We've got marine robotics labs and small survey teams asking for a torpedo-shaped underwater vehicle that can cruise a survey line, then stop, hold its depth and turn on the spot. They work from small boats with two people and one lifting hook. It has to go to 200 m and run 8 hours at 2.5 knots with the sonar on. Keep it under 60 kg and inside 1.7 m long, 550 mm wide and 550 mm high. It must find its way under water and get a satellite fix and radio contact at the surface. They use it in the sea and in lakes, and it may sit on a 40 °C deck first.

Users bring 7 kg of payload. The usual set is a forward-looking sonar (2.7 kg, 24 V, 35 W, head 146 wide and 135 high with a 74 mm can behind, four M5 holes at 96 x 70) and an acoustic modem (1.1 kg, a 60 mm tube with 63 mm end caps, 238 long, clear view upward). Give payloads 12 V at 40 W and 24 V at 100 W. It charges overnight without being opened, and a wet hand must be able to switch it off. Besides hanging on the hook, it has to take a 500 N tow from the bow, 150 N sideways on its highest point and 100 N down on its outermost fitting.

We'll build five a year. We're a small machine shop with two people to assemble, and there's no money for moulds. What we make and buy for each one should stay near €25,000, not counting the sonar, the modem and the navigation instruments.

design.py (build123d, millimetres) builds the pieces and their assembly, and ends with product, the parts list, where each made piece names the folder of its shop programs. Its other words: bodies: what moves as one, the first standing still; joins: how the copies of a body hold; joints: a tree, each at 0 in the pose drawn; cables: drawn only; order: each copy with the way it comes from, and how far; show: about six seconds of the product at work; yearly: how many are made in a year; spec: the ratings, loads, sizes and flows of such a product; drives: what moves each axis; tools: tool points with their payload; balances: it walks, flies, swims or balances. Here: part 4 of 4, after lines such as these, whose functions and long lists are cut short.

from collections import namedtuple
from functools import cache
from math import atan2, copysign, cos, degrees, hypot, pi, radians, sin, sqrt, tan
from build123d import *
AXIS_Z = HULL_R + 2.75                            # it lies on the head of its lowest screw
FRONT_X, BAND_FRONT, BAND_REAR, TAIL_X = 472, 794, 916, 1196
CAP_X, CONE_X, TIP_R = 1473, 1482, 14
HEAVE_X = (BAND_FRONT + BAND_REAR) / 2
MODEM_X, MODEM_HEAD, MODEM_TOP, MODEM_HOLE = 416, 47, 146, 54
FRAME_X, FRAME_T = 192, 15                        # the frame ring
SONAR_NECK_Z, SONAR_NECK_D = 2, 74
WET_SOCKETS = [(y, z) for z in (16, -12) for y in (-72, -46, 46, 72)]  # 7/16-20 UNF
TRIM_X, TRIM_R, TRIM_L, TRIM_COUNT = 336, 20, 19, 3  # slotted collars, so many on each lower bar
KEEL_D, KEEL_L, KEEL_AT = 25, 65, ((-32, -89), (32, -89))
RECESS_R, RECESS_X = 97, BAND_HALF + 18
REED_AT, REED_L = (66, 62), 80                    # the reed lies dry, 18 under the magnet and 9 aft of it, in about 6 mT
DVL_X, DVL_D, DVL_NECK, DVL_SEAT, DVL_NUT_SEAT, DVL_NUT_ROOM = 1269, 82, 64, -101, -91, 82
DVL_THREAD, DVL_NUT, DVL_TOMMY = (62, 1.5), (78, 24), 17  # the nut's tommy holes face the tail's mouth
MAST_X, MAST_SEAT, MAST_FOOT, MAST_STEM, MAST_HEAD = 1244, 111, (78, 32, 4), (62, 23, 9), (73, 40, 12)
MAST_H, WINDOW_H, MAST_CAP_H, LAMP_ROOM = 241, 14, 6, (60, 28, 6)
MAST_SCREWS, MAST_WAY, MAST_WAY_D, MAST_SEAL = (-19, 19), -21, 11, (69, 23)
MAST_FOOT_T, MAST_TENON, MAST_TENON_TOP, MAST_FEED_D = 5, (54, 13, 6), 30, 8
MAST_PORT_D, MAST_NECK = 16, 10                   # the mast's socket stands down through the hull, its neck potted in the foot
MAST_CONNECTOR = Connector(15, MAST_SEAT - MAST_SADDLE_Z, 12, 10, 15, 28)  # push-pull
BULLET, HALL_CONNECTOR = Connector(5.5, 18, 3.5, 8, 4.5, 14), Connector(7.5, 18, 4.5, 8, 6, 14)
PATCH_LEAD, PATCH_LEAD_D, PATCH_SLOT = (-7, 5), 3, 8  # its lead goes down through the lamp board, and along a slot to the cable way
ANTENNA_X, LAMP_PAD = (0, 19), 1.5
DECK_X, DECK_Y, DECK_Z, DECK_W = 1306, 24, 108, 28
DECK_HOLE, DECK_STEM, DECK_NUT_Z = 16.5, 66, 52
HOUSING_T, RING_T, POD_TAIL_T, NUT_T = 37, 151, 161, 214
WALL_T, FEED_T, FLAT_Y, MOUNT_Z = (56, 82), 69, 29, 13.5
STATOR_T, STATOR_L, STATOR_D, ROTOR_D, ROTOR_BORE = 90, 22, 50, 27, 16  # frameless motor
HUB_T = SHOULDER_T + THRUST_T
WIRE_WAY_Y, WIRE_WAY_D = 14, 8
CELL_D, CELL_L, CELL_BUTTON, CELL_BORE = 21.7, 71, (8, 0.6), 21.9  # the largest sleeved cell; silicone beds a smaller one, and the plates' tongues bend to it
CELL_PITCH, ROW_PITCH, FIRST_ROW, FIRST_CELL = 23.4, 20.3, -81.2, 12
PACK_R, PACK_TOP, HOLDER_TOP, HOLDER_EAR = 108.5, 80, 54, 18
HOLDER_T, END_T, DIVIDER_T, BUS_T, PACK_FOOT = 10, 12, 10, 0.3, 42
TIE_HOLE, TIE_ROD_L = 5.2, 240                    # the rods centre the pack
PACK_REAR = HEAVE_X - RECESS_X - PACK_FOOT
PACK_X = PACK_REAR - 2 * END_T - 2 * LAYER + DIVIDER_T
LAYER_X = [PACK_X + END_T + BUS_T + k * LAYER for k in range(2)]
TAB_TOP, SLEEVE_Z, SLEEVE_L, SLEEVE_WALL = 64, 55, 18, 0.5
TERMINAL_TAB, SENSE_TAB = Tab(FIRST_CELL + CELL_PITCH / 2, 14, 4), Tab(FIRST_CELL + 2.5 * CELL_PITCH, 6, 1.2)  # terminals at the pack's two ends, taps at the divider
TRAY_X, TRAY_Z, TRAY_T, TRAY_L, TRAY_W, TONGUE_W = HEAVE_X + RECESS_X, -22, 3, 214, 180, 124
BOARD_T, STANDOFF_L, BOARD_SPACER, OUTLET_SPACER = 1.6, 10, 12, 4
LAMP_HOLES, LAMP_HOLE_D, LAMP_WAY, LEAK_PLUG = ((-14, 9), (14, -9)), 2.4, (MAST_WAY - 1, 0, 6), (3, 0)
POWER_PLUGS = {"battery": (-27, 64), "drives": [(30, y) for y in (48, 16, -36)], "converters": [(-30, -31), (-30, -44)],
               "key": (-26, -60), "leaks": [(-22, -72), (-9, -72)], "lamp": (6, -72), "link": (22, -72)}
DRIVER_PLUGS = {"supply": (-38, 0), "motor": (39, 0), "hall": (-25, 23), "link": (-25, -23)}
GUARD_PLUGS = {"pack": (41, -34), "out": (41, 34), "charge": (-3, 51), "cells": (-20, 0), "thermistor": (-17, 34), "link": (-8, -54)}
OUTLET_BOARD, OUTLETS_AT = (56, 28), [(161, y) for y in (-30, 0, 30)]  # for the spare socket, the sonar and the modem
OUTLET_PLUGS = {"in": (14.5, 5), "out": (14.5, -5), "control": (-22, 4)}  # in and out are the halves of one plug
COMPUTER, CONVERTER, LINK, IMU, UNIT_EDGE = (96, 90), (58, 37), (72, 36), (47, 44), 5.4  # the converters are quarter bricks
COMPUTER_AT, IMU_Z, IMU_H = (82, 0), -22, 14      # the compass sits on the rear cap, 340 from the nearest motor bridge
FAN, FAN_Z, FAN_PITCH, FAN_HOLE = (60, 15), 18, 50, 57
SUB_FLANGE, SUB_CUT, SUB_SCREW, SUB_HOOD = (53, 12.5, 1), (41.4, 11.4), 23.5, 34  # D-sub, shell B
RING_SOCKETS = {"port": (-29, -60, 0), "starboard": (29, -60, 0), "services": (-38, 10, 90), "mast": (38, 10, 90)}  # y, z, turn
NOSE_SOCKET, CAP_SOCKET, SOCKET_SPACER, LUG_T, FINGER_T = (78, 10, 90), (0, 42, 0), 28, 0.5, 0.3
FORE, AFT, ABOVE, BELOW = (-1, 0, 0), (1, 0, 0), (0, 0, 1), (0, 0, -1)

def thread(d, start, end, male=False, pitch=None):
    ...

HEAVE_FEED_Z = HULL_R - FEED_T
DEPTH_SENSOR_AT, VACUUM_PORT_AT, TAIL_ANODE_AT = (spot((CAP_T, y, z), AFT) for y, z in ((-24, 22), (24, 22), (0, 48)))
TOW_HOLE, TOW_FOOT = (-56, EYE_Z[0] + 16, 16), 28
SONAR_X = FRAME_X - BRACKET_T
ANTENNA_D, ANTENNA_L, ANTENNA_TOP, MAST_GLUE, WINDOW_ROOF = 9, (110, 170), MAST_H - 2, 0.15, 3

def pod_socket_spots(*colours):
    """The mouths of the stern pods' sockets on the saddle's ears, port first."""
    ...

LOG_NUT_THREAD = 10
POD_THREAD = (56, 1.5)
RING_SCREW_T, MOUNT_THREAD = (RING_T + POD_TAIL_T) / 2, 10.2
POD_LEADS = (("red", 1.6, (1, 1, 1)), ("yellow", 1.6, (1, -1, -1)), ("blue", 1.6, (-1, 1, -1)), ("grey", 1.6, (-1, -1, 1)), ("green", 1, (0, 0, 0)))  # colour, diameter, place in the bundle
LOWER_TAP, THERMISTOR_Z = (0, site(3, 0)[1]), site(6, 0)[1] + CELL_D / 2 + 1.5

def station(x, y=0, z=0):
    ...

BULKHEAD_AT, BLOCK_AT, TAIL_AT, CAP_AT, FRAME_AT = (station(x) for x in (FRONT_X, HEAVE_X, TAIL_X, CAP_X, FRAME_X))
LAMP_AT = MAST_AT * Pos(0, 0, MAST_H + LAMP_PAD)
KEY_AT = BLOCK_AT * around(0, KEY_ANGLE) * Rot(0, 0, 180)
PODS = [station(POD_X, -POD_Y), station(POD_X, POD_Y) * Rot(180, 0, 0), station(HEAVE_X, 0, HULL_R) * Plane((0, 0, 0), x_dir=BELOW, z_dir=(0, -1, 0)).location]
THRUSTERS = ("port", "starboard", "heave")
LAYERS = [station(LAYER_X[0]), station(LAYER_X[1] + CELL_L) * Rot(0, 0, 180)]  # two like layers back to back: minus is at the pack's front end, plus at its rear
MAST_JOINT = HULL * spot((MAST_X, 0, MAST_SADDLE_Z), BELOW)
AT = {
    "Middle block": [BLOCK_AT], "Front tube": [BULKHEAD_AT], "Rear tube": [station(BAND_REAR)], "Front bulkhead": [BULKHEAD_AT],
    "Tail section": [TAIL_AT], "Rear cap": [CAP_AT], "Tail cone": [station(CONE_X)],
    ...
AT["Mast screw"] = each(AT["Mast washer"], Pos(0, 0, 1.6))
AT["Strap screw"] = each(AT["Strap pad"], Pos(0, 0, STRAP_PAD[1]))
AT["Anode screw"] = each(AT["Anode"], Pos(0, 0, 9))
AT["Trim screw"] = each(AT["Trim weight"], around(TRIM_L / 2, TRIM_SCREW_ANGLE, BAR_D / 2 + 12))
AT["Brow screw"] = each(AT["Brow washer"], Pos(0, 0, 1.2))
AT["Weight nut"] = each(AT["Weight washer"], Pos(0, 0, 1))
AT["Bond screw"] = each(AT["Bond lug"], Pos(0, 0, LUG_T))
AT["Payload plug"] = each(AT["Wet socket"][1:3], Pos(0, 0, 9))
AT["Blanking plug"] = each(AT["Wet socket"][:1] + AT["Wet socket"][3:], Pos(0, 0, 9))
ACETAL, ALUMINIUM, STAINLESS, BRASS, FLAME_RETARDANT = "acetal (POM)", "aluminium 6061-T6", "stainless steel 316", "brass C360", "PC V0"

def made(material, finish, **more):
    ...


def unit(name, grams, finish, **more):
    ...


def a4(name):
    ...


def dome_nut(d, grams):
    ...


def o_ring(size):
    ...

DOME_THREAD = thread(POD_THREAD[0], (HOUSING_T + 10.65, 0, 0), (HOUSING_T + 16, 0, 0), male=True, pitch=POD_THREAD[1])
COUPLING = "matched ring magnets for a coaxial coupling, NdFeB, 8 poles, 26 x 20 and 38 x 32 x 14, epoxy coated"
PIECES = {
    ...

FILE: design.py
    "Data plug": unit("low-profile wet-mate dummy plug with tail, 8 contacts", 40, "black plastic"),
    "Tail eye plate": made(STAINLESS, "stainless steel"),
    "Tail eye": unit("welded round ring 5 x 16, A4", 10, "stainless steel", material=STAINLESS),
    "Tail eye screw": a4("ISO7380 M5x14"),
    "Velocity log": unit("phased-array Doppler velocity log 600 kHz 24 V 4 W", 640, "black plastic", threads=[thread(DVL_THREAD[0], (0, 0, 9), (0, 0, 20), male=True, pitch=DVL_THREAD[1])]),
    "Velocity log face": unit("phased-array Doppler velocity log 600 kHz 24 V 4 W", 20, "#7a1010 plastic"),
    "Log O-ring": o_ring("60x2.5"),
    "Log nut": made(ALUMINIUM, "aluminium", threads=[thread(DVL_THREAD[0], (0, 0, 0), (LOG_NUT_THREAD, 0, 0), pitch=DVL_THREAD[1])]),
    "Pod housing": made(ALUMINIUM, "white paint", threads=[thread(POD_THREAD[0], (HOUSING_T + 9, 0, 0), (WALL_T[0] - 3, 0, 0), pitch=POD_THREAD[1]),
                                                           *(thread(4, (FEED_T, FLAT_Y, z), (FEED_T, FLAT_Y - MOUNT_THREAD, z)) for z in (MOUNT_Z, -MOUNT_Z))]),
    "Pod dome": made(ACETAL, "white plastic", threads=[DOME_THREAD]),  # a strap wrench turns it, on the bench
    "Heave dome": made(ACETAL, "white plastic", threads=[DOME_THREAD]),
    "Dome O-ring": o_ring("54.8x2"),
    "Motor stator": unit("frameless brushless motor 50 x 22 with Hall sensors and thermistor, 28.8 V 140 W 0.5 Nm", 190, "copper"),
    "Motor rotor": unit("frameless brushless motor 50 x 22 with Hall sensors and thermistor, 28.8 V 140 W 0.5 Nm", 60, "steel"),
    "Motor shaft": made("stainless steel 303", "stainless steel"),
    "Bearing outer ring": {"bought": "BEARING 688"},
    "Bearing inner ring": {"bought": "BEARING 688"},
    "Wave spring": unit("wave washer 12 x 15.3 for bearing preload, free height 1.5", 0.2, "steel"),
    "Bearing plate": made(ALUMINIUM, "aluminium"),
    "Inner rotor": made("free-cutting steel 11SMnPb30", "nickel"),
    "Rotor set screw": a4("ISO4026 M4x8"),  # set with threadlocker
    "Inner magnet": unit(COUPLING, 23, "nickel"),
    "Sealing cup": made("titanium grade 2", "titanium"),
    "Cup O-ring": o_ring("52.8x2"),
    "Outer magnet": unit(COUPLING, 35, "black paint"),
    "Magnet can": made(STAINLESS, "stainless steel"),
    "Outer rotor": made(STAINLESS, "stainless steel"),
    "Pod tail": made(ACETAL, "white plastic"),
    "Shaft bush": unit("flanged polymer bush 10 x 12 x 10 for under water", 0.9, "#c9b77a plastic", material="PTFE"),
    "Pod ring": made(STAINLESS, "stainless steel"),
    "Ring screw": a4("ISO7380 M3x12"),
    "Thrust washer": made(STAINLESS, "stainless steel"),
    "Drive pin": a4("ISO2338 2.5x16"),
    "Left propeller": made("PA12", "white plastic"),
    "Right propeller": made("PA12", "white plastic"),
    "Propeller nut": dome_nut(8, 8),
    "Feed tube": made(STAINLESS, "stainless steel"),
    "Feed O-ring": o_ring("7.5x1.5"),
    "Feed potting": unit("polyurethane potting resin", 1, "black plastic", material="TPU"),
    "Duct": made(ACETAL, "white plastic"),
    "Duct strut": made(STAINLESS, "stainless steel"),
    "Duct screw": a4("ISO7380 M3x8"),
    "Fairing cover": made("PA12", "white plastic"),
    "Fairing shell": made("PA12", "white plastic"),
    "Fairing screw": a4("TAPPING 2.9x9.5"),
    "Mount screw": a4("ISO4762 M4x25"),
    "Pod strap": made(STAINLESS, "stainless steel", flexible=True),
    "Strap pad": made(STAINLESS, "stainless steel"),
    "Strap screw": a4("ISO7380 M5x20"),
    "Pod dowel": a4("ISO2338 8x20"),
    "Cell": unit("lithium-ion cell 21700, 3.6 V 5.5 Ah, sleeved, with insulating ring", 72, "#2f6fb5 plastic", material="steel DC01"),
    "Cell holder": made(FLAME_RETARDANT, "black plastic"),
    "Terminal bus": made("steel DC01", "steel"),
    "Side bus": made("steel DC01", "steel"),
    "Lower bus": made("steel DC01", "steel"),
    "Terminal sleeve": unit("heat-shrink sleeve 12/4 with glue lining, 18 long", 0.5, "black rubber"),
    "Tap sleeve": unit("heat-shrink sleeve 6/2 with glue lining, 18 long", 0.2, "black rubber"),
    "Cable tie": unit("nylon cable tie 2.5 x 100, trimmed", 0.2, "white plastic", material="PA6"),
    "Pack end": made(FLAME_RETARDANT, "black plastic"),
    "Pack divider": made(FLAME_RETARDANT, "black plastic"),
    "Pack spacer": made(ALUMINIUM, "aluminium"),
    "Pack foot": made(ALUMINIUM, "aluminium"),
    "Pack shim": unit("shim washer DIN 988 6 x 12 x 0.3", 0.2, "steel"),
    "Tie rod": a4(f"ROD M5x{TIE_ROD_L}"),
    "Tie washer": a4("ISO7089 M5"),
    "Tie nut": a4("ISO7040 M5"),
    "Pack thermistor": unit("NTC thermistor 10k", 0.3, "black plastic"),
    "Protection board": made("FR4", "green plastic"),
    "Board spacer": unit("nylon spacer 6 x 3.2 x 12", 0.3, "white plastic", material="PA6"),
    "Protection screw": a4("ISO4762 M3x20"),
    "Leak probe": made("FR4", "green plastic"),
    "Probe screw": a4("ISO4762 M3x8"),
    "Rear probe screw": a4("ISO4762 M3x6"),
    "Keel weight": made(BRASS, "brass"),
    "Keel screw": a4("ISO7380 M6x16"),
    "Tray": made("aluminium 5052-H32", "aluminium"),
    "Tray screw": a4("ISO4762 M5x16"),
    "Tray ring": made("aluminium 5052-H32", "aluminium"),
    "Tray ring screw": a4("ISO7380 M3x8"),
    "Standoff": {"bought": "STANDOFF M3x10"},
    "Power board": made("FR4", "green plastic"),
    "Driver board": made("FR4", "green plastic"),
    "Board screw": a4("ISO4762 M3x6"),
    "Outlet board": made("FR4", "green plastic"),
    "Outlet spacer": unit("nylon spacer 6 x 3.2 x 4", 0.1, "white plastic", material="PA6"),
    "Outlet screw": a4("ISO4762 M3x10"),
    "Computer": unit("PC/104 computer 12 V 20 W with 1 TB drive and two Ethernet ports", 480, "dark grey paint"),
    "Inertial unit": unit("MEMS inertial unit with compass 5 V 1 W", 50, "orange paint"),
    "Radio unit": unit("GNSS receiver with 3.3 V antenna supply, and 869 MHz and 2.4 GHz radios, 12 V 4 W", 70, "blue paint"),
    "Ethernet switch": unit("gigabit Ethernet switch 5 ports 12 V 2 W", 60, "grey paint"),
    "Converter 12 V": unit("DC-DC converter 18-36 V to 12 V 100 W", 80, "black paint"),
    "Converter 24 V": unit("DC-DC converter 18-36 V to 24 V 150 W", 80, "black paint"),
    "Unit screw": a4("ISO4762 M3x6"),
    "Compass screw": a4("ISO4762 M3x8"),
    "Fan": unit("fan 60 x 15, 12 V 1.5 W, 30 m3/h", 35, "black plastic"),
    "Fan screw": a4("ISO4762 M3x20"),
    "Loom socket": unit("D-sub socket, shell B, with coded signal, coaxial and 20 A power contacts", 14, "nickel"),
    "Loom plug": unit("D-sub plug, shell B, with coded contacts and latching hood", 22, "grey plastic"),
    "Socket screw": a4("ISO7380 M3x6"),
    "Socket spacer": unit("nylon spacer 6 x 3.2 x 28", 0.6, "white plastic", material="PA6"),
    "Spacer screw": a4("ISO4762 M3x35"),
}


def copies(name, share=0, of=1):
    """The names of a piece's copies, or of one equal share of them."""
    count = len(AT[name]) // of
    return [f"{name}-{k + 1}" for k in range(share * count, (share + 1) * count)]


def place_of(copy):
    name, _, number = copy.rpartition("-")
    return AT[name][int(number) - 1]


def way(place, direction=ABOVE):
    return [round(v, 6) for v in (Rot(*place.orientation) * Pos(direction)).position]


def put(names, direction, travel):
    return {"put": copies(names) if isinstance(names, str) and names in AT else [names] if isinstance(names, str) else names, "from": list(direction), "travel": travel}


def driven(names, travel=30):
    """Screws, nuts and plugs go in along their own axes."""
    ways = {}
    for copy in copies(names) if isinstance(names, str) else names:
        ways.setdefault(tuple(way(place_of(copy))), []).append(copy)
    return [put(same, direction, travel) for direction, same in ways.items()]


def poured(copy):
    return {"put": [copy], "in_place": "poured"}


def bonded(number):
    return [*driven([f"Bond lug-{number}"], 25), *driven([f"Bond screw-{number}"])]


def group(name, first, *steps):
    return {"group": name, "steps": [{"put": first if isinstance(first, list) else [first]}, *steps]}


PROPELLERS = ("Left propeller-1", "Right propeller-1", "Right propeller-2")
TURNING = ("Motor shaft", "Motor rotor", "Bearing inner ring", "Inner rotor", "Rotor set screw", "Inner magnet", "Outer magnet", "Magnet can", "Outer rotor", "Thrust washer", "Drive pin", "Propeller nut")
DOMES = ("Pod dome-1", "Pod dome-2", "Heave dome-1")
FEED_TUBES = ("Feed tube-1", "Feed tube-2", "Heave feed tube-1")


def thruster_joins(k):
    one, two = lambda name: f"{name}-{k + 1}", lambda name: copies(name, k, 3)
    joins = [[one("Motor stator"), one("Pod housing"), "glue"], [one("Motor rotor"), one("Motor shaft"), "glue"],
             [one("Inner magnet"), one("Inner rotor"), "glue"], [one("Outer magnet"), one("Outer rotor"), "glue"],
             [one("Magnet can"), one("Outer magnet"), "glue"], [one("Magnet can"), one("Outer rotor"), "glue"],
             [one("Drive pin"), one("Outer rotor"), "press"], [one("Feed potting"), FEED_TUBES[k], "glue"], [two("Bearing outer ring")[1], one("Bearing plate"), "glue"],
             *([ring, one("Motor shaft"), "press"] for ring in two("Bearing inner ring")), *([bush, one("Pod tail"), "press"] for bush in two("Shaft bush"))]
    return joins + ([[strut, one("Pod ring"), "weld"] for strut in copies("Duct strut", k, 2)] if k < 2 else [])  # TIG


def thruster_steps(k):
    one, two, name = lambda piece: f"{piece}-{k + 1}", lambda piece: copies(piece, k, 3), THRUSTERS[k]
    fore, aft, inboard, up = (way(PODS[k], d) for d in (FORE, AFT, (0, 1, 0), ABOVE))
    bearings = [list(pair) for pair in zip(two("Bearing outer ring"), two("Bearing inner ring"))]
    steps = [
        group(f"{name} rotor", one("Motor shaft"), put(one("Motor rotor"), aft, 65), put(bearings[0], fore, 10), put(bearings[1], aft, 35), put(one("Bearing plate"), aft, 35),
              put(one("Inner rotor"), aft, 30), *driven([one("Rotor set screw")]), put(one("Inner magnet"), aft, 20)),
        group(f"{name} cup", one("Sealing cup"), put(one("Cup O-ring"), aft, 35)),
        group(f"{name} dome", DOMES[k], put(one("Dome O-ring"), aft, 20)),
        group(f"{name} feed", FEED_TUBES[k], poured(one("Feed potting")), *(put(ring, way(PODS[k], (0, -1, 0)), 55) for ring in two("Feed O-ring")[::-1])),
        group(f"{name} bell", one("Outer rotor"), put(one("Outer magnet"), fore, 20), put(one("Magnet can"), fore, 25)),
        group(f"{name} wet end", one("Pod tail"), *driven(two("Shaft bush"), 45), put(f"@{name} bell", fore, 90), put(one("Thrust washer"), aft, 30),
              put(one("Drive pin"), up, 25), put(PROPELLERS[k], aft, 30), *driven([one("Propeller nut")]))]
    if k < 2:
        struts = copies("Duct strut", k, 2)
        steps.append(group(f"{name} struts", one("Pod ring"), *driven(struts, 10)))
    pod = [put(one("Motor stator"), aft, 80), put(one("Wave spring"), aft, 90), put(f"@{name} rotor", aft, 90), put(f"@{name} cup", aft, 40), *bonded(k + 1),
           put(f"@{name} struts" if k < 2 else one("Pod ring"), aft, 15), put(f"@{name} wet end", aft, 110), *driven(two("Ring screw"), 15)]
    if k < 2:
        pod += [put(one("Duct"), aft, 50), *driven(copies("Duct screw", k, 2), 12), put(f"@{name} feed", inboard, 15), put(f"@{name} dome", fore, 25),
                put(f"@{name} fairing", inboard, 70), *driven(copies("Mount screw", k, 2), 50)]
        steps.append(group(f"{name} fairing", one("Fairing shell"), put(one("Fairing cover"), up, 10), *driven(copies("Fairing screw", k, 2))))
    else:
        pod.append(put("Heave pylon", inboard, 15))
    return [*steps, group(f"{name} thruster", one("Pod housing"), *pod)]


def layer_joins(k):
    """Each cell is bedded in silicone in both holders, and spot-welded to a tongue at both ends."""
    terminals, sides, end = copies("Terminal bus", k, 2), copies("Side bus", k, 2), f"Pack end-{k + 1}"
    outer = (terminals[0], f"Lower bus-{k + 1}", f"Lower bus-{k + 1}", terminals[1])
    return [*([cell, bus, "weld"] for g in range(4) for cell in copies("Cell", 4 * k + g, 8) for bus in (outer[g], sides[g // 2])),
            *([cell, holder, "glue"] for cell in copies("Cell", k, 2) for holder in copies("Cell holder", k, 2)),
            *([sleeve, bus, "glue"] for sleeve, bus in zip(copies("Terminal sleeve", k, 2), terminals)),
            *([sleeve, held, "glue"] for sleeve, bus in zip(copies("Tap sleeve", k, 2), sides) for held in (bus, "Pack divider-1")),
            *([tie, held, "tie"] for tie, sleeve in zip(copies("Cable tie", k, 2), copies("Terminal sleeve", k, 2)) for held in (sleeve, end))]


def layer_steps(k):
    (outer, inner), outward, inward = copies("Cell holder", k, 2), way(LAYERS[k], FORE), way(LAYERS[k], AFT)
    return group(f"cell layer {k + 1}", inner, put(copies("Cell", k, 2), outward, 20), put(copies("Pack spacer", k, 2), outward, 75), put(outer, outward, 15),
                 put([*copies("Terminal bus", k, 2), f"Lower bus-{k + 1}"], outward, 5), put(copies("Side bus", k, 2), inward, 5),
                 put([*copies("Terminal sleeve", k, 2), *copies("Tap sleeve", k, 2)], ABOVE, 15))


JOINS = [
    *(join for k in range(3) for join in thruster_joins(k)), *layer_joins(0), *layer_joins(1),
    *([stirrup, "Bail arch-1", "weld"] for stirrup in copies("Bail stirrup")),  # TIG
    *([bush, f"Bail stirrup-{2 - k // 2}", "weld"] for k, bush in enumerate(copies("Bail bush", 0, 2))),
    ["Tail eye-1", "Tail eye plate-1", "weld"], ["Key magnet-1", "Key-1", "glue"],
    ["Key O-ring-1", "Middle block-1", "press"],  # the key is pushed in and pulled out by hand
    *([strap, f"Pod housing-{k + 1}", "clamp"] for k, strap in enumerate(copies("Pod strap"))),
    ["Mast-1", "Mast foot-1", "glue"], ["Mast potting-1", "Mast-1", "glue"], *([pin, "Tail section-1", "press"] for pin in copies("Clock pin")),
    ["Wireless antenna-1", "Mast-1", "glue"], ["Radio antenna-1", "Mast-1", "glue"],
    ["Mast window-1", "Mast-1", "glue"], ["Mast cap-1", "Mast window-1", "glue"], ["Mast socket-1", "Mast foot-1", "glue"],
    ["GNSS patch-1", "Lamp board-1", "solder"], ["Patch hood-1", "Lamp board-1", "glue"],  # the antenna's shield lies on the board's ground lands
    *([mate, "Mast saddle-1", "glue"] for mate in copies("Bullet socket") + copies("Hall socket")),
    *([f"{name} plug-1", f"{name} socket-1", "press"] for name in ("Deck", "Data")),  # pushed on by hand, and held by their rubber seals
    *([plug, mate, "press"] for kind in ("Loom", "Mast", "Bullet", "Hall") for plug, mate in zip(copies(f"{kind} plug"), copies(f"{kind} socket"))),  # pushed on by hand, and latched or sprung
    *([plug, f"Wet socket-{k}", "press"] for plug, k in zip(copies("Payload plug") + copies("Blanking plug"), (2, 3, 1, 4, 5, 6, 7, 8))),  # their sleeves screw on
    *([standoff, "Tray-1", "press"] for standoff in copies("Standoff")),  # self-clinching
    ["Pack thermistor-1", "Cell-45", "glue"],
]
PORT, STARBOARD = (0, -1, 0), (0, 1, 0)
ORDER = [
    *(step for k in range(3) for step in thruster_steps(k)), layer_steps(0), layer_steps(1),
    group("bail", "Bail arch-1", put("Bail stirrup", BELOW, 20), put(copies("Bail bush", 0, 2), BELOW, 220)),
    group("tail eye", "Tail eye plate-1", put("Tail eye", ABOVE, 10)),
    group("key", "Key-1", put("Key magnet", way(KEY_AT, BELOW), 10), put("Key O-ring", way(KEY_AT, BELOW), 15)),
    group("mast", "Mast-1", put("Wireless antenna", ABOVE, 120), put("Radio antenna", ABOVE, 180), put("Lamp board", ABOVE, 10), *driven("Lamp screw"),
          put("GNSS patch", ABOVE, 10), put("Patch hood", ABOVE, 10), put("Mast window", ABOVE, 20), put("Mast cap", ABOVE, 10), put("Mast foot", BELOW, 35),
          poured("Mast potting-1"), put("Mast socket", BELOW, 15)),
    group("mast saddle", "Mast saddle-1", *driven(copies("Bullet socket") + copies("Hall socket"), 25)),
    group("velocity log", ["Velocity log-1", "Velocity log face-1"], put("Log O-ring", ABOVE, 80)),
    group("rear cap", "Rear cap-1", put("Cap O-ring", FORE, 25), *driven(["Depth sensor-1", "Vacuum port-1", "Anode-2"]), *driven(["Anode screw-2"]),
          put("Inertial unit", FORE, 25), *driven("Compass screw"), *bonded(5), *driven(copies("Socket spacer", 1, 2)), *driven(["Loom socket-6"]), *driven(copies("Spacer screw", 1, 2), 45),
          *driven("Weight stud"), *(put(plate, AFT, 35) for plate in copies("Stern weight")), *driven("Weight washer"), *driven("Weight nut")),
    group("tail", "Tail section-1", put(copies("Hull O-ring", 3, 4), FORE, 25), put("Mast seal", ABOVE, 10), put("@mast", ABOVE, 35),
          *({"put": names, "path": [[0, 0, -60], [-130, 0, 0]]} for names in (["@mast saddle"], copies("Mast washer"), copies("Mast screw"))),
          *driven(["Deck socket-1", "Data socket-1"], 75), *({"put": copies(name), "path": [[0, 0, -40], [200, 0, 0]]} for name in ("Deck saddle", "Deck nut")),
          put("Clock pin-1", AFT, 10), put("Clock pin-2", BELOW, 25), put("@velocity log", BELOW, 100), {"put": ["Log nut-1"], "path": [[0, 0, 75], [-160, 0, 0]]},
          {"put": ["Deck plug-1", "Data plug-1"], "path": [[14, 0, 0], [0, 0, 30]]}, *driven("Pod dowel"), put("@port thruster", PORT, 30), put("@starboard thruster", STARBOARD, 30),
          *({"put": [strap], "path": [[-120, 0, 0], [0, side * 90, 0]]} for strap, side in zip(copies("Pod strap"), (-1, 1))),
          *driven("Strap pad", 10), *driven("Strap screw"), put("@tail eye", ABOVE, 10), *driven("Tail eye screw"),
          *driven(copies("Bullet plug") + copies("Hall plug"), 115), {"put": ["Mast plug-1"], "path": [[0, 0, -20], [-110, 0, 0]]}),
    group("tray ring", "Tray ring-1", put("Fan", FORE, 10), *driven("Fan screw"), *driven(copies("Loom socket")[:4]), *driven("Socket screw"),
          put("Bond finger", FORE, 10), *bonded(6), *bonded(7)),
    group("tray", "Tray-1", put("Standoff", ABOVE, 15), put(["Power board-1", *copies("Driver board")], BELOW, 30), *driven("Board screw"),
          put(["Computer-1", "Radio unit-1", "Ethernet switch-1", "Converter 12 V-1", "Converter 24 V-1"], ABOVE, 40), *driven("Unit screw", 60),
          *driven("Outlet spacer"), put("Outlet board", ABOVE, 30), *driven("Outlet screw"),
          put("@tray ring", AFT, 30), *driven("Tray ring screw"), put("Leak probe-2", FORE, 10), *driven("Rear probe screw"),
          put("Keel weight", BELOW, 40), *driven("Keel screw")),
    group("bulkhead", "Front bulkhead-1", put(copies("Hull O-ring", 0, 4), AFT, 25), *driven("Wet socket", 40), *driven("Relief valve", 40),
          *driven(["Anode-1"]), *driven(["Anode screw-1"]), *bonded(4), put("Frame bar", FORE, 30)),
    group("sonar frame", "Frame ring-1", put("Sonar bracket", FORE, 10), put("Sonar", FORE, 120), *driven("Sonar screw"), put("Towing eye", FORE, 10), *driven("Towing screw")),
    *(group(f"heave stud {k + 1}", stud, *(put(ring, AFT, 40) for ring in copies("Screw O-ring", k, 2))) for k, stud in enumerate(copies("Heave screw"))),
    {"put": ["Middle block-1"]}, put(copies("Hull O-ring", 1, 4), FORE, 25), put(copies("Hull O-ring", 2, 4), AFT, 25),
    put("@heave thruster", ABOVE, 240), put("@heave feed", AFT, 85), put("@heave stud 1", AFT, 85), put("@heave stud 2", AFT, 85),
    put("Heave plate", AFT, 30), *driven("Heave spring"), *driven("Heave nut"), put("@heave dome", ABOVE, 60), *driven("Reed switch", 115),
    put("@bail", ABOVE, 240), put(copies("Bail bush", 1, 2), BELOW, 25), *driven("Bail nut"),
    *driven("Tie rod", 40), put("Pack foot", FORE, 235), put("Pack end-2", FORE, 195),
    put(copies("Pack shim", 3, 4), FORE, 180), put("@cell layer 2", FORE, 180), put(copies("Pack shim", 2, 4), FORE, 110), put("Pack divider", FORE, 110),
    put(copies("Pack shim", 1, 4), FORE, 100), put("@cell layer 1", FORE, 100), put(copies("Pack shim", 0, 4), FORE, 25),
    put("Pack end-1", FORE, 25), put("Pack thermistor", ABOVE, 40), *driven("Tie washer"), *driven("Tie nut"), {"put": copies("Cable tie"), "in_place": "tied"},
    *driven("Board spacer"), put("Protection board", FORE, 20), *driven("Protection screw"),
    put("Leak probe-1", FORE, 10), *driven("Probe screw"), *driven(copies("Socket spacer", 0, 2)), *driven(["Loom socket-5"]), *driven(copies("Spacer screw", 0, 2), 45),
    put("@tray", AFT, 30), *driven("Tray screw", 230),
    put("Front tube", FORE, 250), put("Rear tube", AFT, 250), *driven(copies("Loom plug")[:5], 80),
    put("@bulkhead", FORE, 50), put("@tail", AFT, 50), *driven("Bulkhead screw"), *driven("Hull screw"),
    group("plugged cap", "@rear cap", *driven(["Loom plug-6"])),  # the plug is drawn out of the tail on its turn of slack
    put("@plugged cap", AFT, 80), *driven("Cap screw"), put("Tail cone", AFT, 35), *driven("Cone screw", 60),
    *driven("Blanking plug", 40), *driven("Payload plug", 40), put(copies("Modem clamp", 0, 2), FORE, 260), put("Modem", FORE, 260), put(copies("Modem clamp", 1, 2), FORE, 260), *driven("Clamp screw", 260),
    put("Foam cheek", FORE, 250), *(put(copies("Trim weight", k, TRIM_COUNT), FORE, 200) for k in reversed(range(TRIM_COUNT))), *driven("Trim screw"),
    put("Foam saddle", FORE, 180), put("Foam block", FORE, 180), *(put(foam, FORE, 180) for foam in copies("Foam disc")[::-1]),
    put("@sonar frame", FORE, 120), *driven("Frame screw", 120), put("Foam brow", FORE, 90), *driven("Brow spacer", 75), *driven("Brow washer"), *driven("Brow screw", 90),
    put("Upper shell", ABOVE, 160), put("Lower shell", BELOW, 130), *driven("Nose screw"), *driven("Shell screw"), put("@key", way(KEY_AT), 20),
]


def cable(d, finish, *route, shift=(0, 0, 0)):
    """A cable through the corners of a route, measured from the hull's axis, with bends of 3.5 diameters."""
    points = [Vector(p) + Vector(shift) + Vector(0, 0, AXIS_Z) for p in route]
    legs = [b - a for a, b in zip(points, points[1:])]
    through = [(points[0], legs[0])]
    for corner, before, after in zip(points[1:], legs, legs[1:]):
        reach = min(max(3.5 * d * tan(radians(before.get_angle(after)) / 2), 2), 0.48 * before.length, 0.48 * after.length)
        through += [(corner - before.normalized() * reach, before), (corner + after.normalized() * reach, after)]
    return {"d": d, "finish": finish, "through": [["hull", [round(v, 2) for v in p], [round(v, 4) for v in u.normalized()]] for p, u in [*through, (points[-1], legs[-1])]]}


def seen_from(place, *points):
    """Corners of a route, given in a piece's own frame."""
    return [tuple((place * Pos(*p)).position - Vector(0, 0, AXIS_Z)) for p in points]


def socket(copy, at, rise=26, start=BOARD_T):
    """The way out of a plug on a board or unit: two corners of a route."""
    return seen_from(place_of(copy), (*at, start), (*at, rise))


def power(name, k=None, rise=28):
    return socket("Power board-1", POWER_PLUGS[name] if k is None else POWER_PLUGS[name][k], rise)


def guard(name, rise=30):
    return socket("Protection board-1", GUARD_PLUGS[name], rise)


def driver(k, name, rise=28):
    return socket(f"Driver board-{k + 1}", DRIVER_PLUGS[name], rise)


def outlet(k, name, rise):
    return socket(f"Outlet board-{k + 1}", OUTLET_PLUGS[name], rise)


def module(name, x=0, y=0, high=13, rise=34):
    return socket(f"{name}-1", (x, y), rise, high)


def through_block(y, z, over):
    """From the bulkhead's end of the front tube, over the battery, outside its upper feet and beside the tunnel."""
    return [(PACK_X - 22, over, 88), (PACK_REAR - 50, over, 88), (PACK_REAR + 9, 0.2 * over + copysign(51, y), 86), (HEAVE_X - RECESS_X - 16, y, z), (TRAY_X + 13, y, z)]


def pair(d, *route):
    return [cable(d, colour, *route, shift=(s * 0.4 * d,) * 3) for s, colour in ((1, "red rubber"), (-1, "black rubber"))]


LOOM_NAMES = [*RING_SOCKETS, "nose", "cap"]


def loom_plug(name, u=0, rise=SUB_HOOD + 14):
    """The way out of a loom plug's hood."""
    return socket(f"Loom plug-{LOOM_NAMES.index(name) + 1}", (u, 0), rise, SUB_HOOD)


def loom_socket(name, u=0, rise=-24):
    return socket(f"Loom socket-{LOOM_NAMES.index(name) + 1}", (u, 0), rise, -10)


def lug(number, rise=8):
    return seen_from(place_of(f"Bond lug-{number}"), (9, 0, LUG_T), (12, 0, rise))


def in_pod(k, *points):
    return seen_from(PODS[k], *((t, y, 0) for t, y in ((FEED_T, 128), (FEED_T, WIRE_WAY_Y), *points)))


def leads(phases, hall):
    """Three phases and the Hall lead."""
    return [cable(d, f"{colour} rubber", *(hall if colour == "grey" else phases), shift=place) for colour, d, place in POD_LEADS[:-1]]


def to_stator(k, *route):
    return [*route, *in_pod(k, (STATOR_T - 4.5, WIRE_WAY_Y + 1))]


def to_pod_lug(k):
    return [*in_pod(k, (WALL_T[0] - 8, WIRE_WAY_Y)), *lug(k + 1)[::-1]]


def bundled(place, route):
    return [tuple(Vector(p) + Vector(place)) for p in route]


def stern_leads(k, slot):
    """From a driver to the tray ring, from there to the sockets on the mast's saddle, and from the pod's own plugs to its motor."""
    name, y, z = THRUSTERS[k], *RING_SOCKETS[THRUSTERS[k]][:2]
    inside = [[*driver(slot, plug), (RING_X - 36, 1.3 * y, z - 4), *loom_socket(name)[::-1]] for plug in ("motor", "hall")]
    wires = [*leads(*inside), cable(1, "green rubber", *lug(6, 14), *loom_socket(name, -10)[::-1])]
    for colour, d, place in POD_LEADS:
        mouth, size = station(MAST_X) * pod_socket_spots(colour)[k], HALL_CONNECTOR if colour == "grey" else BULLET
        loom = bundled(place, [*loom_plug(name), *from_tail(y, z)[::-1], (MAST_X + 10, y, 20)])
        motor = to_pod_lug(k) if colour == "green" else bundled(place, to_stator(k))
        wires += [cable(d, f"{colour} rubber", *loom, *seen_from(mouth, (0, 30, -size.socket_l - 7), (0, 0, -size.socket_l - 7), (0, 0, -size.socket_l))),
                  cable(d, f"{colour} rubber", *seen_from(mouth, (0, 0, size.plug_l), (0, 0, size.plug_l + 8), (0, 45, size.plug_l + 8)), *motor)]
    return wires


def loop(start, end, y, z):
    """One turn of slack round the hull's axis, so that an end of the hull can be drawn off and its plugs reached."""
    r, first = hypot(y, z), atan2(z, y)
    return [(start + (end - start) * k / 10, r * cos(first + k * pi / 5), r * sin(first + k * pi / 5)) for k in range(11)]


def from_tail(y, z):
    return loop(TAIL_X + 32, TAIL_X + 14, y, z)


def across_tail_joint(d, finish, name, u, in_tail, on_tray, shift=(0, 0, 0)):
    """A lead in two lengths, which meet in a plug on the tray ring."""
    y, z, _ = RING_SOCKETS[name]
    return [cable(d, finish, *in_tail, *from_tail(y * (1.4 + u / 50), z + u), *loom_plug(name, u / 2)[::-1], shift=shift), cable(d, finish, *loom_socket(name, u), *on_tray, shift=shift)]


def across_cap_joint(d, finish, u, start, name, ring_u, on_tray):
    """From the rear cap, through its own plug, the tail and a plug on the tray ring."""
    in_tail = [*loom_plug("cap", u / 2, SUB_HOOD + 12), *loop(CAP_X - 88, CAP_X - 115, -36 + u / 2, 34), (DECK_X, u / 2, 12)]
    return [cable(d, finish, *start, *loom_socket("cap", u, -20)[::-1]), *across_tail_joint(d, finish, name, ring_u, in_tail, on_tray)]


def from_mast(d, finish, u, start, on_tray, shift):
    """Down the mast to its socket, and from its plug on."""
    hanging = seen_from(MAST_JOINT, (0, 0, MAST_CONNECTOR.plug_l), (0, 0, MAST_CONNECTOR.plug_l + 20))
    return [cable(d, finish, *start, *bundled(shift, DOWN_MAST)), *across_tail_joint(d, finish, "mast", u, hanging, on_tray, shift)]


def across_nose_joint(d, finish, u, start, *onward):
    """Likewise from the bulkhead, through the plug on the battery's front end."""
    return [cable(d, finish, *start, *loop(FRONT_X + 24, FRONT_X + 12, 48 + u, -24), *loom_plug("nose", u / 2, SUB_HOOD + 13)[::-1]),
            cable(d, finish, *loom_socket("nose", u, -24), (PACK_X - 5, 67, 38), (PACK_X - 20, 66, 62), *onward)]


def from_terminal(k, side, aside=0, rise=96):
    """Up out of a terminal's sleeve: the main lead, or the tap beside it."""
    x = SENSE_TAB.lead / 2 if aside else TERMINAL_TAB.lead / 2
    return seen_from(LAYERS[k], *((x, side * (TERMINAL_TAB.y - aside), z) for z in (SLEEVE_Z + 3, rise)))


def from_side_bus(k, side):
    x, y = CELL_L - SENSE_TAB.lead / 2, side * SENSE_TAB.y
    return seen_from(LAYERS[k], (x, y, SLEEVE_Z + 3), (x, y, SLEEVE_Z + SLEEVE_L + 4), (x - 16, 0.8 * y, TAP_Z - 4), (x - 30, side * 14, TAP_Z))


def from_lower_bus(k):
    """Through the pack's end, and up behind it."""
    return seen_from(LAYERS[k], (-BUS_T, *LOWER_TAP), (-END_T - 6, *LOWER_TAP), (-END_T - 6, 0, TAP_Z))


def wet(k):
    return [(FRONT_X + x, *WET_SOCKETS[k]) for x in (4, 26)]


TAP_Z = PACK_TOP + 3
TAPS = [*(tap for k in range(2) for tap in (from_terminal(k, -1, 3, TAP_Z), from_side_bus(k, -1), from_lower_bus(k), from_side_bus(k, 1))), from_terminal(1, 1, 3, TAP_Z)]  # from minus to plus
RING_X, WAY_X, DECK_BACK = TRAY_X + TRAY_L, MAST_X + MAST_WAY, TRAY_X + 13
COMPUTER_REAR = TRAY_X + COMPUTER_AT[0] + COMPUTER[0] / 2 - 4
GALLERY_Z, HEAVE_WAY = MAST_SEAT + MAST_TENON_TOP + 12, [(DECK_BACK + 60, -10, -70), (DECK_BACK + 2, -68, -62), (DECK_BACK + 2, -68, 24), (DECK_BACK + 30, -24, HEAVE_FEED_Z)]
DOWN_MAST = [(MAST_X, 0, GALLERY_Z), (MAST_X, 0, MAST_SEAT + MAST_NECK)]
FROM_LAMPS = [(WAY_X - 1, 0, MAST_SEAT + MAST_H + 3), (WAY_X - 1, 0, GALLERY_Z)]
FROM_PATCH = [*seen_from(LAMP_AT, (*PATCH_LEAD, BOARD_T), (*PATCH_LEAD, 1.5 - PATCH_SLOT), (MAST_WAY + 1.5, 0.5, 1.5 - PATCH_SLOT)), (WAY_X + 1.5, 1.8, GALLERY_Z)]
PENDANT = [(112, 1.5, 96.5), (138, 1.5, 110), (140, 1.5, 102), (138, 10, 94), (FRAME_X + TOW_HOLE[0], 10, TOW_HOLE[1])]
# Rails
#   pack 28.8 V (24 to 33.6), 66 Ah: protection board (30 A fuse, cut-off, thermistor, 150 mA of balancing), which the key wakes - 4 mm2 pair - power board, 24 A rated
#   switched 28.8 V: the key's reed switch turns the main MOSFETs on, softly; pulling the key cuts every load, the drives too
#   drives 28.8 V, 3 x 6 A rated, 10 A peak, to which each driver limits its motor: second MOSFETs - 15 A fuse each - 1.5 mm2 pairs
#     on a leak or a silent computer the watchdog takes over the drivers' link and drives her up; it opens the MOSFETs if a driver doesn't answer
#     the drivers' capacitors are first filled through 10 ohms (3.4 A at most), and the MOSFETs follow 0.2 s later
#   12 V, 8 A from its converter: computer, switch, radios, fan, and a spare payload socket (40 W)
#   24 V, 6 A from its converter: velocity log, payload (100 W: sonar and modem)
#     each payload socket has its own outlet board: a 5 A fuse, and a switch that limits to 3.8 A and opens on a short, and which the computer reads and sheds
#   5 V: the power board makes it for the lamps, the computer for the inertial unit, the depth sensor and its side of the pack's link; each driver makes its own 12 V and 5 V
# Loads and inputs
#   port, heave and starboard motor: driver boards 1, 2 and 3 - three phase wires of 0.75 mm2 and a lead for Hall sensors and thermistor each, through the feed tubes
#   drivers, power board, velocity log, depth sensor, inertial unit: serial links to the computer; the protection board's goes through optocouplers
#   leak probes and reed switch: power board; mast lamps: power board; three antennas: coaxial leads to the radio unit, which feeds the GNSS amplifier through its lead
#   Ethernet switch: computer, radio unit, data socket and two payload sockets
#   deck socket: the protection board's charge input (11 A, 6 hours), dead behind its ideal diode and 15 A fuse
#   green bonding leads join the three pod housings and, by its contact finger, the rear tube to both anodes; they touch no rail
# The leads of the tail and of the bulkhead unplug at the tubes' mouths; the mast, the rear cap and each stern pod unplug from the tail's loom where they enter
CABLES = [
    cable(4, "black rubber", *from_terminal(0, -1), (PACK_X - 42, -26, 96), *guard("pack", 28)[::-1]),
    cable(4, "red rubber", *from_terminal(1, 1), (PACK_X - 50, -14, 96), *guard("pack", 34)[::-1]),
    cable(4, "orange rubber", *from_terminal(0, 1), *from_terminal(1, -1)[::-1]),
    *(cable(1.2, "white rubber", *tap, (PACK_X - 14, 1.5 * k - 6, TAP_Z), (PACK_X - 38, 1.5 * k - 6, TAP_Z),
            *socket("Protection board-1", (GUARD_PLUGS["cells"][0], 2.5 * k - 10), 26)[::-1]) for k, tap in enumerate(TAPS)),
    *pair(1, (LAYER_X[0] + 30, FIRST_CELL, THERMISTOR_Z), (LAYER_X[0] + 22, FIRST_CELL, THERMISTOR_Z + 2), (LAYER_X[0] + 14, 10, TAP_Z + 3), (PACK_X - 36, 10, TAP_Z + 3), *guard("thermistor", 24)[::-1]),
    *pair(4, *guard("out", 34), *through_block(-74, 38, -38), (DECK_BACK, -76, -58), *power("battery")[::-1]),
    *(wire for s, colour in ((1, "red"), (-1, "black")) for wire in across_tail_joint(
        2.6, f"{colour} rubber", "services", 12, [(DECK_X, -DECK_Y, DECK_Z - DECK_STEM), (DECK_X, -DECK_Y, 22)],
        [(RING_X - 50, -70, 30), (DECK_BACK + 30, -80, 10), *through_block(-76, 6, -50)[::-1], (PACK_X - 52, 20, 60), *guard("charge", 40)[::-1]], (s, s, s))),
    *(wire for k in range(3) for wire in pair(2.6, *power("drives", k), *driver(k, "supply")[::-1])),
    *stern_leads(0, 0), *stern_leads(1, 2),
    *leads(*(to_stator(2, *driver(1, plug), *HEAVE_WAY) for plug in ("motor", "hall"))),
    cable(1, "green rubber", *lug(7), (RING_X - 110, 0, HEAVE_FEED_Z), *to_pod_lug(2)),
    *across_cap_joint(1, "green rubber", 0, lug(5), "mast", 2, [(RING_X - 24, 40, 70), *lug(7)[::-1]]),
    *across_nose_joint(1, "green rubber", 0, lug(4), *through_block(76, -26, 56), (DECK_BACK + 8, 84, 40), (RING_X - 40, 30, 90), *lug(7)[::-1]),
    *(wire for k, x in enumerate((1000, 1084)) for wire in pair(
        2.2, *power("converters", k, 32), (x, -70, -62), (x, -98, -36), (x, -98, 2), *module(("Converter 12 V", "Converter 24 V")[k], y=-10, rise=28)[::-1])),
    cable(3, "yellow rubber", *module("Converter 12 V", 10, 8), (1010, -42, 12)),

    cable(3, "yellow rubber", *module("Converter 12 V", -10, 8, rise=62), *module("Radio unit", -14, high=16, rise=62)[::-1]),
    cable(3, "yellow rubber", *module("Radio unit", 18, high=16), *module("Ethernet switch", -20, high=16)[::-1]),
    cable(2, "yellow rubber", *module("Ethernet switch", 24, -10, 16), (RING_X - 20, 36, -8), (RING_X - 8, 36, -8), (RING_X - 8, FAN[0] / 2, -2)),
    *across_nose_joint(3, "yellow rubber", -12, wet(0), *through_block(-76, -26, -56), (DECK_BACK + 6, -76, 10), (TRAY_X + 34, -70, 24), *outlet(0, "out", 42)[::-1]),
    *(cable(3, f"{colour} rubber", *module(converter, x, 8, rise=rise + OUTLET_SPACER), *outlet(k, "in", rise)[::-1])
      for k, (colour, converter, x, rise) in enumerate((("yellow", "Converter 12 V", 16, 36), ("purple", "Converter 24 V", -4, 50), ("purple", "Converter 24 V", -12, 56)))),
    *(cable(2, "grey rubber", *outlet(k, "control", 12), (COMPUTER_REAR - 6, *outlet(k, "control", 12)[1][1:])) for k in range(len(OUTLETS_AT))),
    cable(4, "blue rubber", *module("Radio unit", 10, -10, 16, 48), *module("Ethernet switch", -14, -10, 16, 48)[::-1]),
    cable(4, "blue rubber", (COMPUTER_REAR, 12, 4), (COMPUTER_REAR + 26, 12, 4), (COMPUTER_REAR + 26, 30, 30), *module("Ethernet switch", -6, high=16, rise=50)[::-1]),
    cable(3, "grey rubber", (1040, 42, 8), (1040, 98, 4), (1040, 96, -40), *power("link")[::-1]),
    *(cable(2.5, "grey rubber", *a, *b[::-1]) for a, b in (
        (power("link", rise=22), driver(2, "link", 22)), (driver(2, "link", 24), driver(1, "link", 24)), (driver(1, "link", 22), driver(0, "link", 22)))),
    cable(2.5, "grey rubber", *guard("link", 40), (PACK_X - 42, 30, 70), *through_block(78, 2, 50), (TRAY_X + 44, 30, 8)),
    *pair(1.2, (TRAY_X, *REED_AT), (DECK_BACK, *REED_AT), (DECK_BACK, 70, -58), *power("key")[::-1]),
    *pair(1.2, *socket("Leak probe-1", LEAK_PLUG, 20), (PACK_X - 44, 62, -34), (PACK_X - 44, 60, 60), *through_block(76, 12, 44), (DECK_BACK, 80, -54), *power("leaks", 0, 24)[::-1]),
    *pair(1.2, *socket("Leak probe-2", LEAK_PLUG, KEEL_L + 14), (1000, 50, -76), *power("leaks", 1)[::-1]),
    *from_mast(2.5, "white rubber", -14, FROM_LAMPS, [(RING_X - 30, 80, 12), (1100, 99, -4), (1070, 97, -40), *power("lamp", rise=26)[::-1]], (-1, 0, 0)),
    *from_mast(1.8, "black rubber", 14, FROM_PATCH, module("Radio unit", 0, 8, 16, 44)[::-1], (1, 1.8, 0)),
    *(wire for x, length, u, y in zip(ANTENNA_X, ANTENNA_L, (10, 6), (-0.3, -2.2)) for wire in from_mast(
        1.8, "black rubber", u, [(MAST_X + x + 1.5, y, MAST_SEAT + ANTENNA_TOP - length), *([(MAST_X + x + 1.5, y, GALLERY_Z)] if x else [])],
        module("Radio unit", 0, -4, 16, 44)[::-1], (1.5, y, 0))),
    *across_cap_joint(2.5, "grey rubber", -12, seen_from(CAP_AT * DEPTH_SENSOR_AT, (0, 0, -16), (0, 0, -24)), "mast", -2, [(COMPUTER_REAR + 20, 30, 8), (COMPUTER_REAR - 6, 30, 8)]),
    *across_cap_joint(2.5, "grey rubber", 12, [*module("Inertial unit", high=IMU_H, rise=26), (CAP_X - 14, 10, 14)], "mast", -8, [(COMPUTER_REAR + 20, 30, 0), (COMPUTER_REAR - 6, 30, 0)]),
    *across_tail_joint(4, "blue rubber", "services", 4, [(DECK_X, DECK_Y, DECK_Z - DECK_STEM), (DECK_X, DECK_Y, 18)], [(RING_X - 44, -20, 44), *module("Ethernet switch", 18, high=16, rise=62)[::-1]]),
    *across_tail_joint(4, "grey rubber", "services", -4, [(DVL_X, 0, DVL_SEAT + 76), (DVL_X, 0, 4)], [(COMPUTER_REAR + 30, -12, 2), (COMPUTER_REAR, -12, 2)]),
    *across_tail_joint(3, "purple rubber", "services", -12, [(DVL_X - 4, 0, DVL_SEAT + 76), (DVL_X - 4, 0, -4)], module("Converter 24 V", 12, 8)[::-1]),
    *(wire for k, u, over, z, x in ((1, 12, 31, 44, 6), (2, 6, 36, 38, 12)) for wire in across_nose_joint(
        4, "blue rubber", u, wet(k), *through_block(74, z, over), (TRAY_X + 60, 72, 36), *module("Ethernet switch", x, high=16, rise=56)[::-1])),
    *(wire for k, u, over, z in ((1, -4, -45, 44), (2, -8, -31, 32)) for wire in across_nose_joint(
        3, "purple rubber", u, wet(k), *through_block(-80, z, over), (TRAY_X + 60, -76, z), *outlet(k, "out", z + 18)[::-1])),
    cable(3, "black rubber", *PENDANT, *((x, -y, z) for x, y, z in PENDANT[::-1])),  # a Dyneema towing pendant through the eye, stowed in the slot
    cable(6, "black rubber", (SONAR_X + 110, 0, SONAR_NECK_Z), (325, 0, SONAR_NECK_Z), (362, -28, 16), (384, *WET_SOCKETS[1]), (402, *WET_SOCKETS[1])),
    cable(6, "black rubber", (MODEM_X - 9, 0, -84), (356, 0, -84), (340, 10, -14), (358, 24, 14), (384, *WET_SOCKETS[2]), (402, *WET_SOCKETS[2])),
]

product = {
    "name": "Hovering underwater vehicle",
    "yearly": 5,
    "pieces": {name: piece if "bought" in piece else {"folder": name.lower().replace(" ", "_"), **piece} for name, piece in PIECES.items()},
    "bodies": {"hull": [], **{name: [PROPELLERS[k], *(copy for piece in TURNING for copy in copies(piece, k, 3))] for k, name in enumerate(THRUSTERS)}},
    "joins": JOINS,
    "joints": [{"name": name, "type": "hinge", "on": "hull", "moves": name, "at": list((pod * Pos(HUB_T, 0, 0)).position), "axis": way(pod, AFT)} for name, pod in zip(THRUSTERS, PODS)],
    "drives": [{"joint": name, "by": [f"Motor stator-{k + 1}", f"Motor rotor-{k + 1}"], "rated": 0.5, "peak": 0.85, "speed": 16200, "brake": False} for k, name in enumerate(THRUSTERS)],
    "tools": [{"on": "Frame ring-1", "at": [FRAME_X, 0, AXIS_Z], "payload_kg": 7}],
    "balances": True,
    "cables": CABLES,
    "order": ORDER,
    "show": [{"move": {"heave": 720}, "seconds": 1.5},
             {"move": {"heave": 1080, "port": 1080, "starboard": -1080}, "seconds": 2, "steady": True},
             {"move": {"heave": 1260, "port": 1620, "starboard": -540}, "seconds": 1.3},
             {"move": {"heave": 540}, "seconds": 1.2}],
    "spec": {"grams": 52000, "size": [None, 460, 490], "volts": 28.8, "run_hours": 8,
             "loads": [{"on": "Bail arch-1", "newtons": 1530, "way": list(ABOVE)}, {"on": "Towing eye-1", "newtons": 500, "way": list(FORE)},
                       {"on": "Mast cap-1", "newtons": 150, "way": list(STARBOARD)}, {"on": "Duct-1", "newtons": 100, "way": list(BELOW)}]},
}
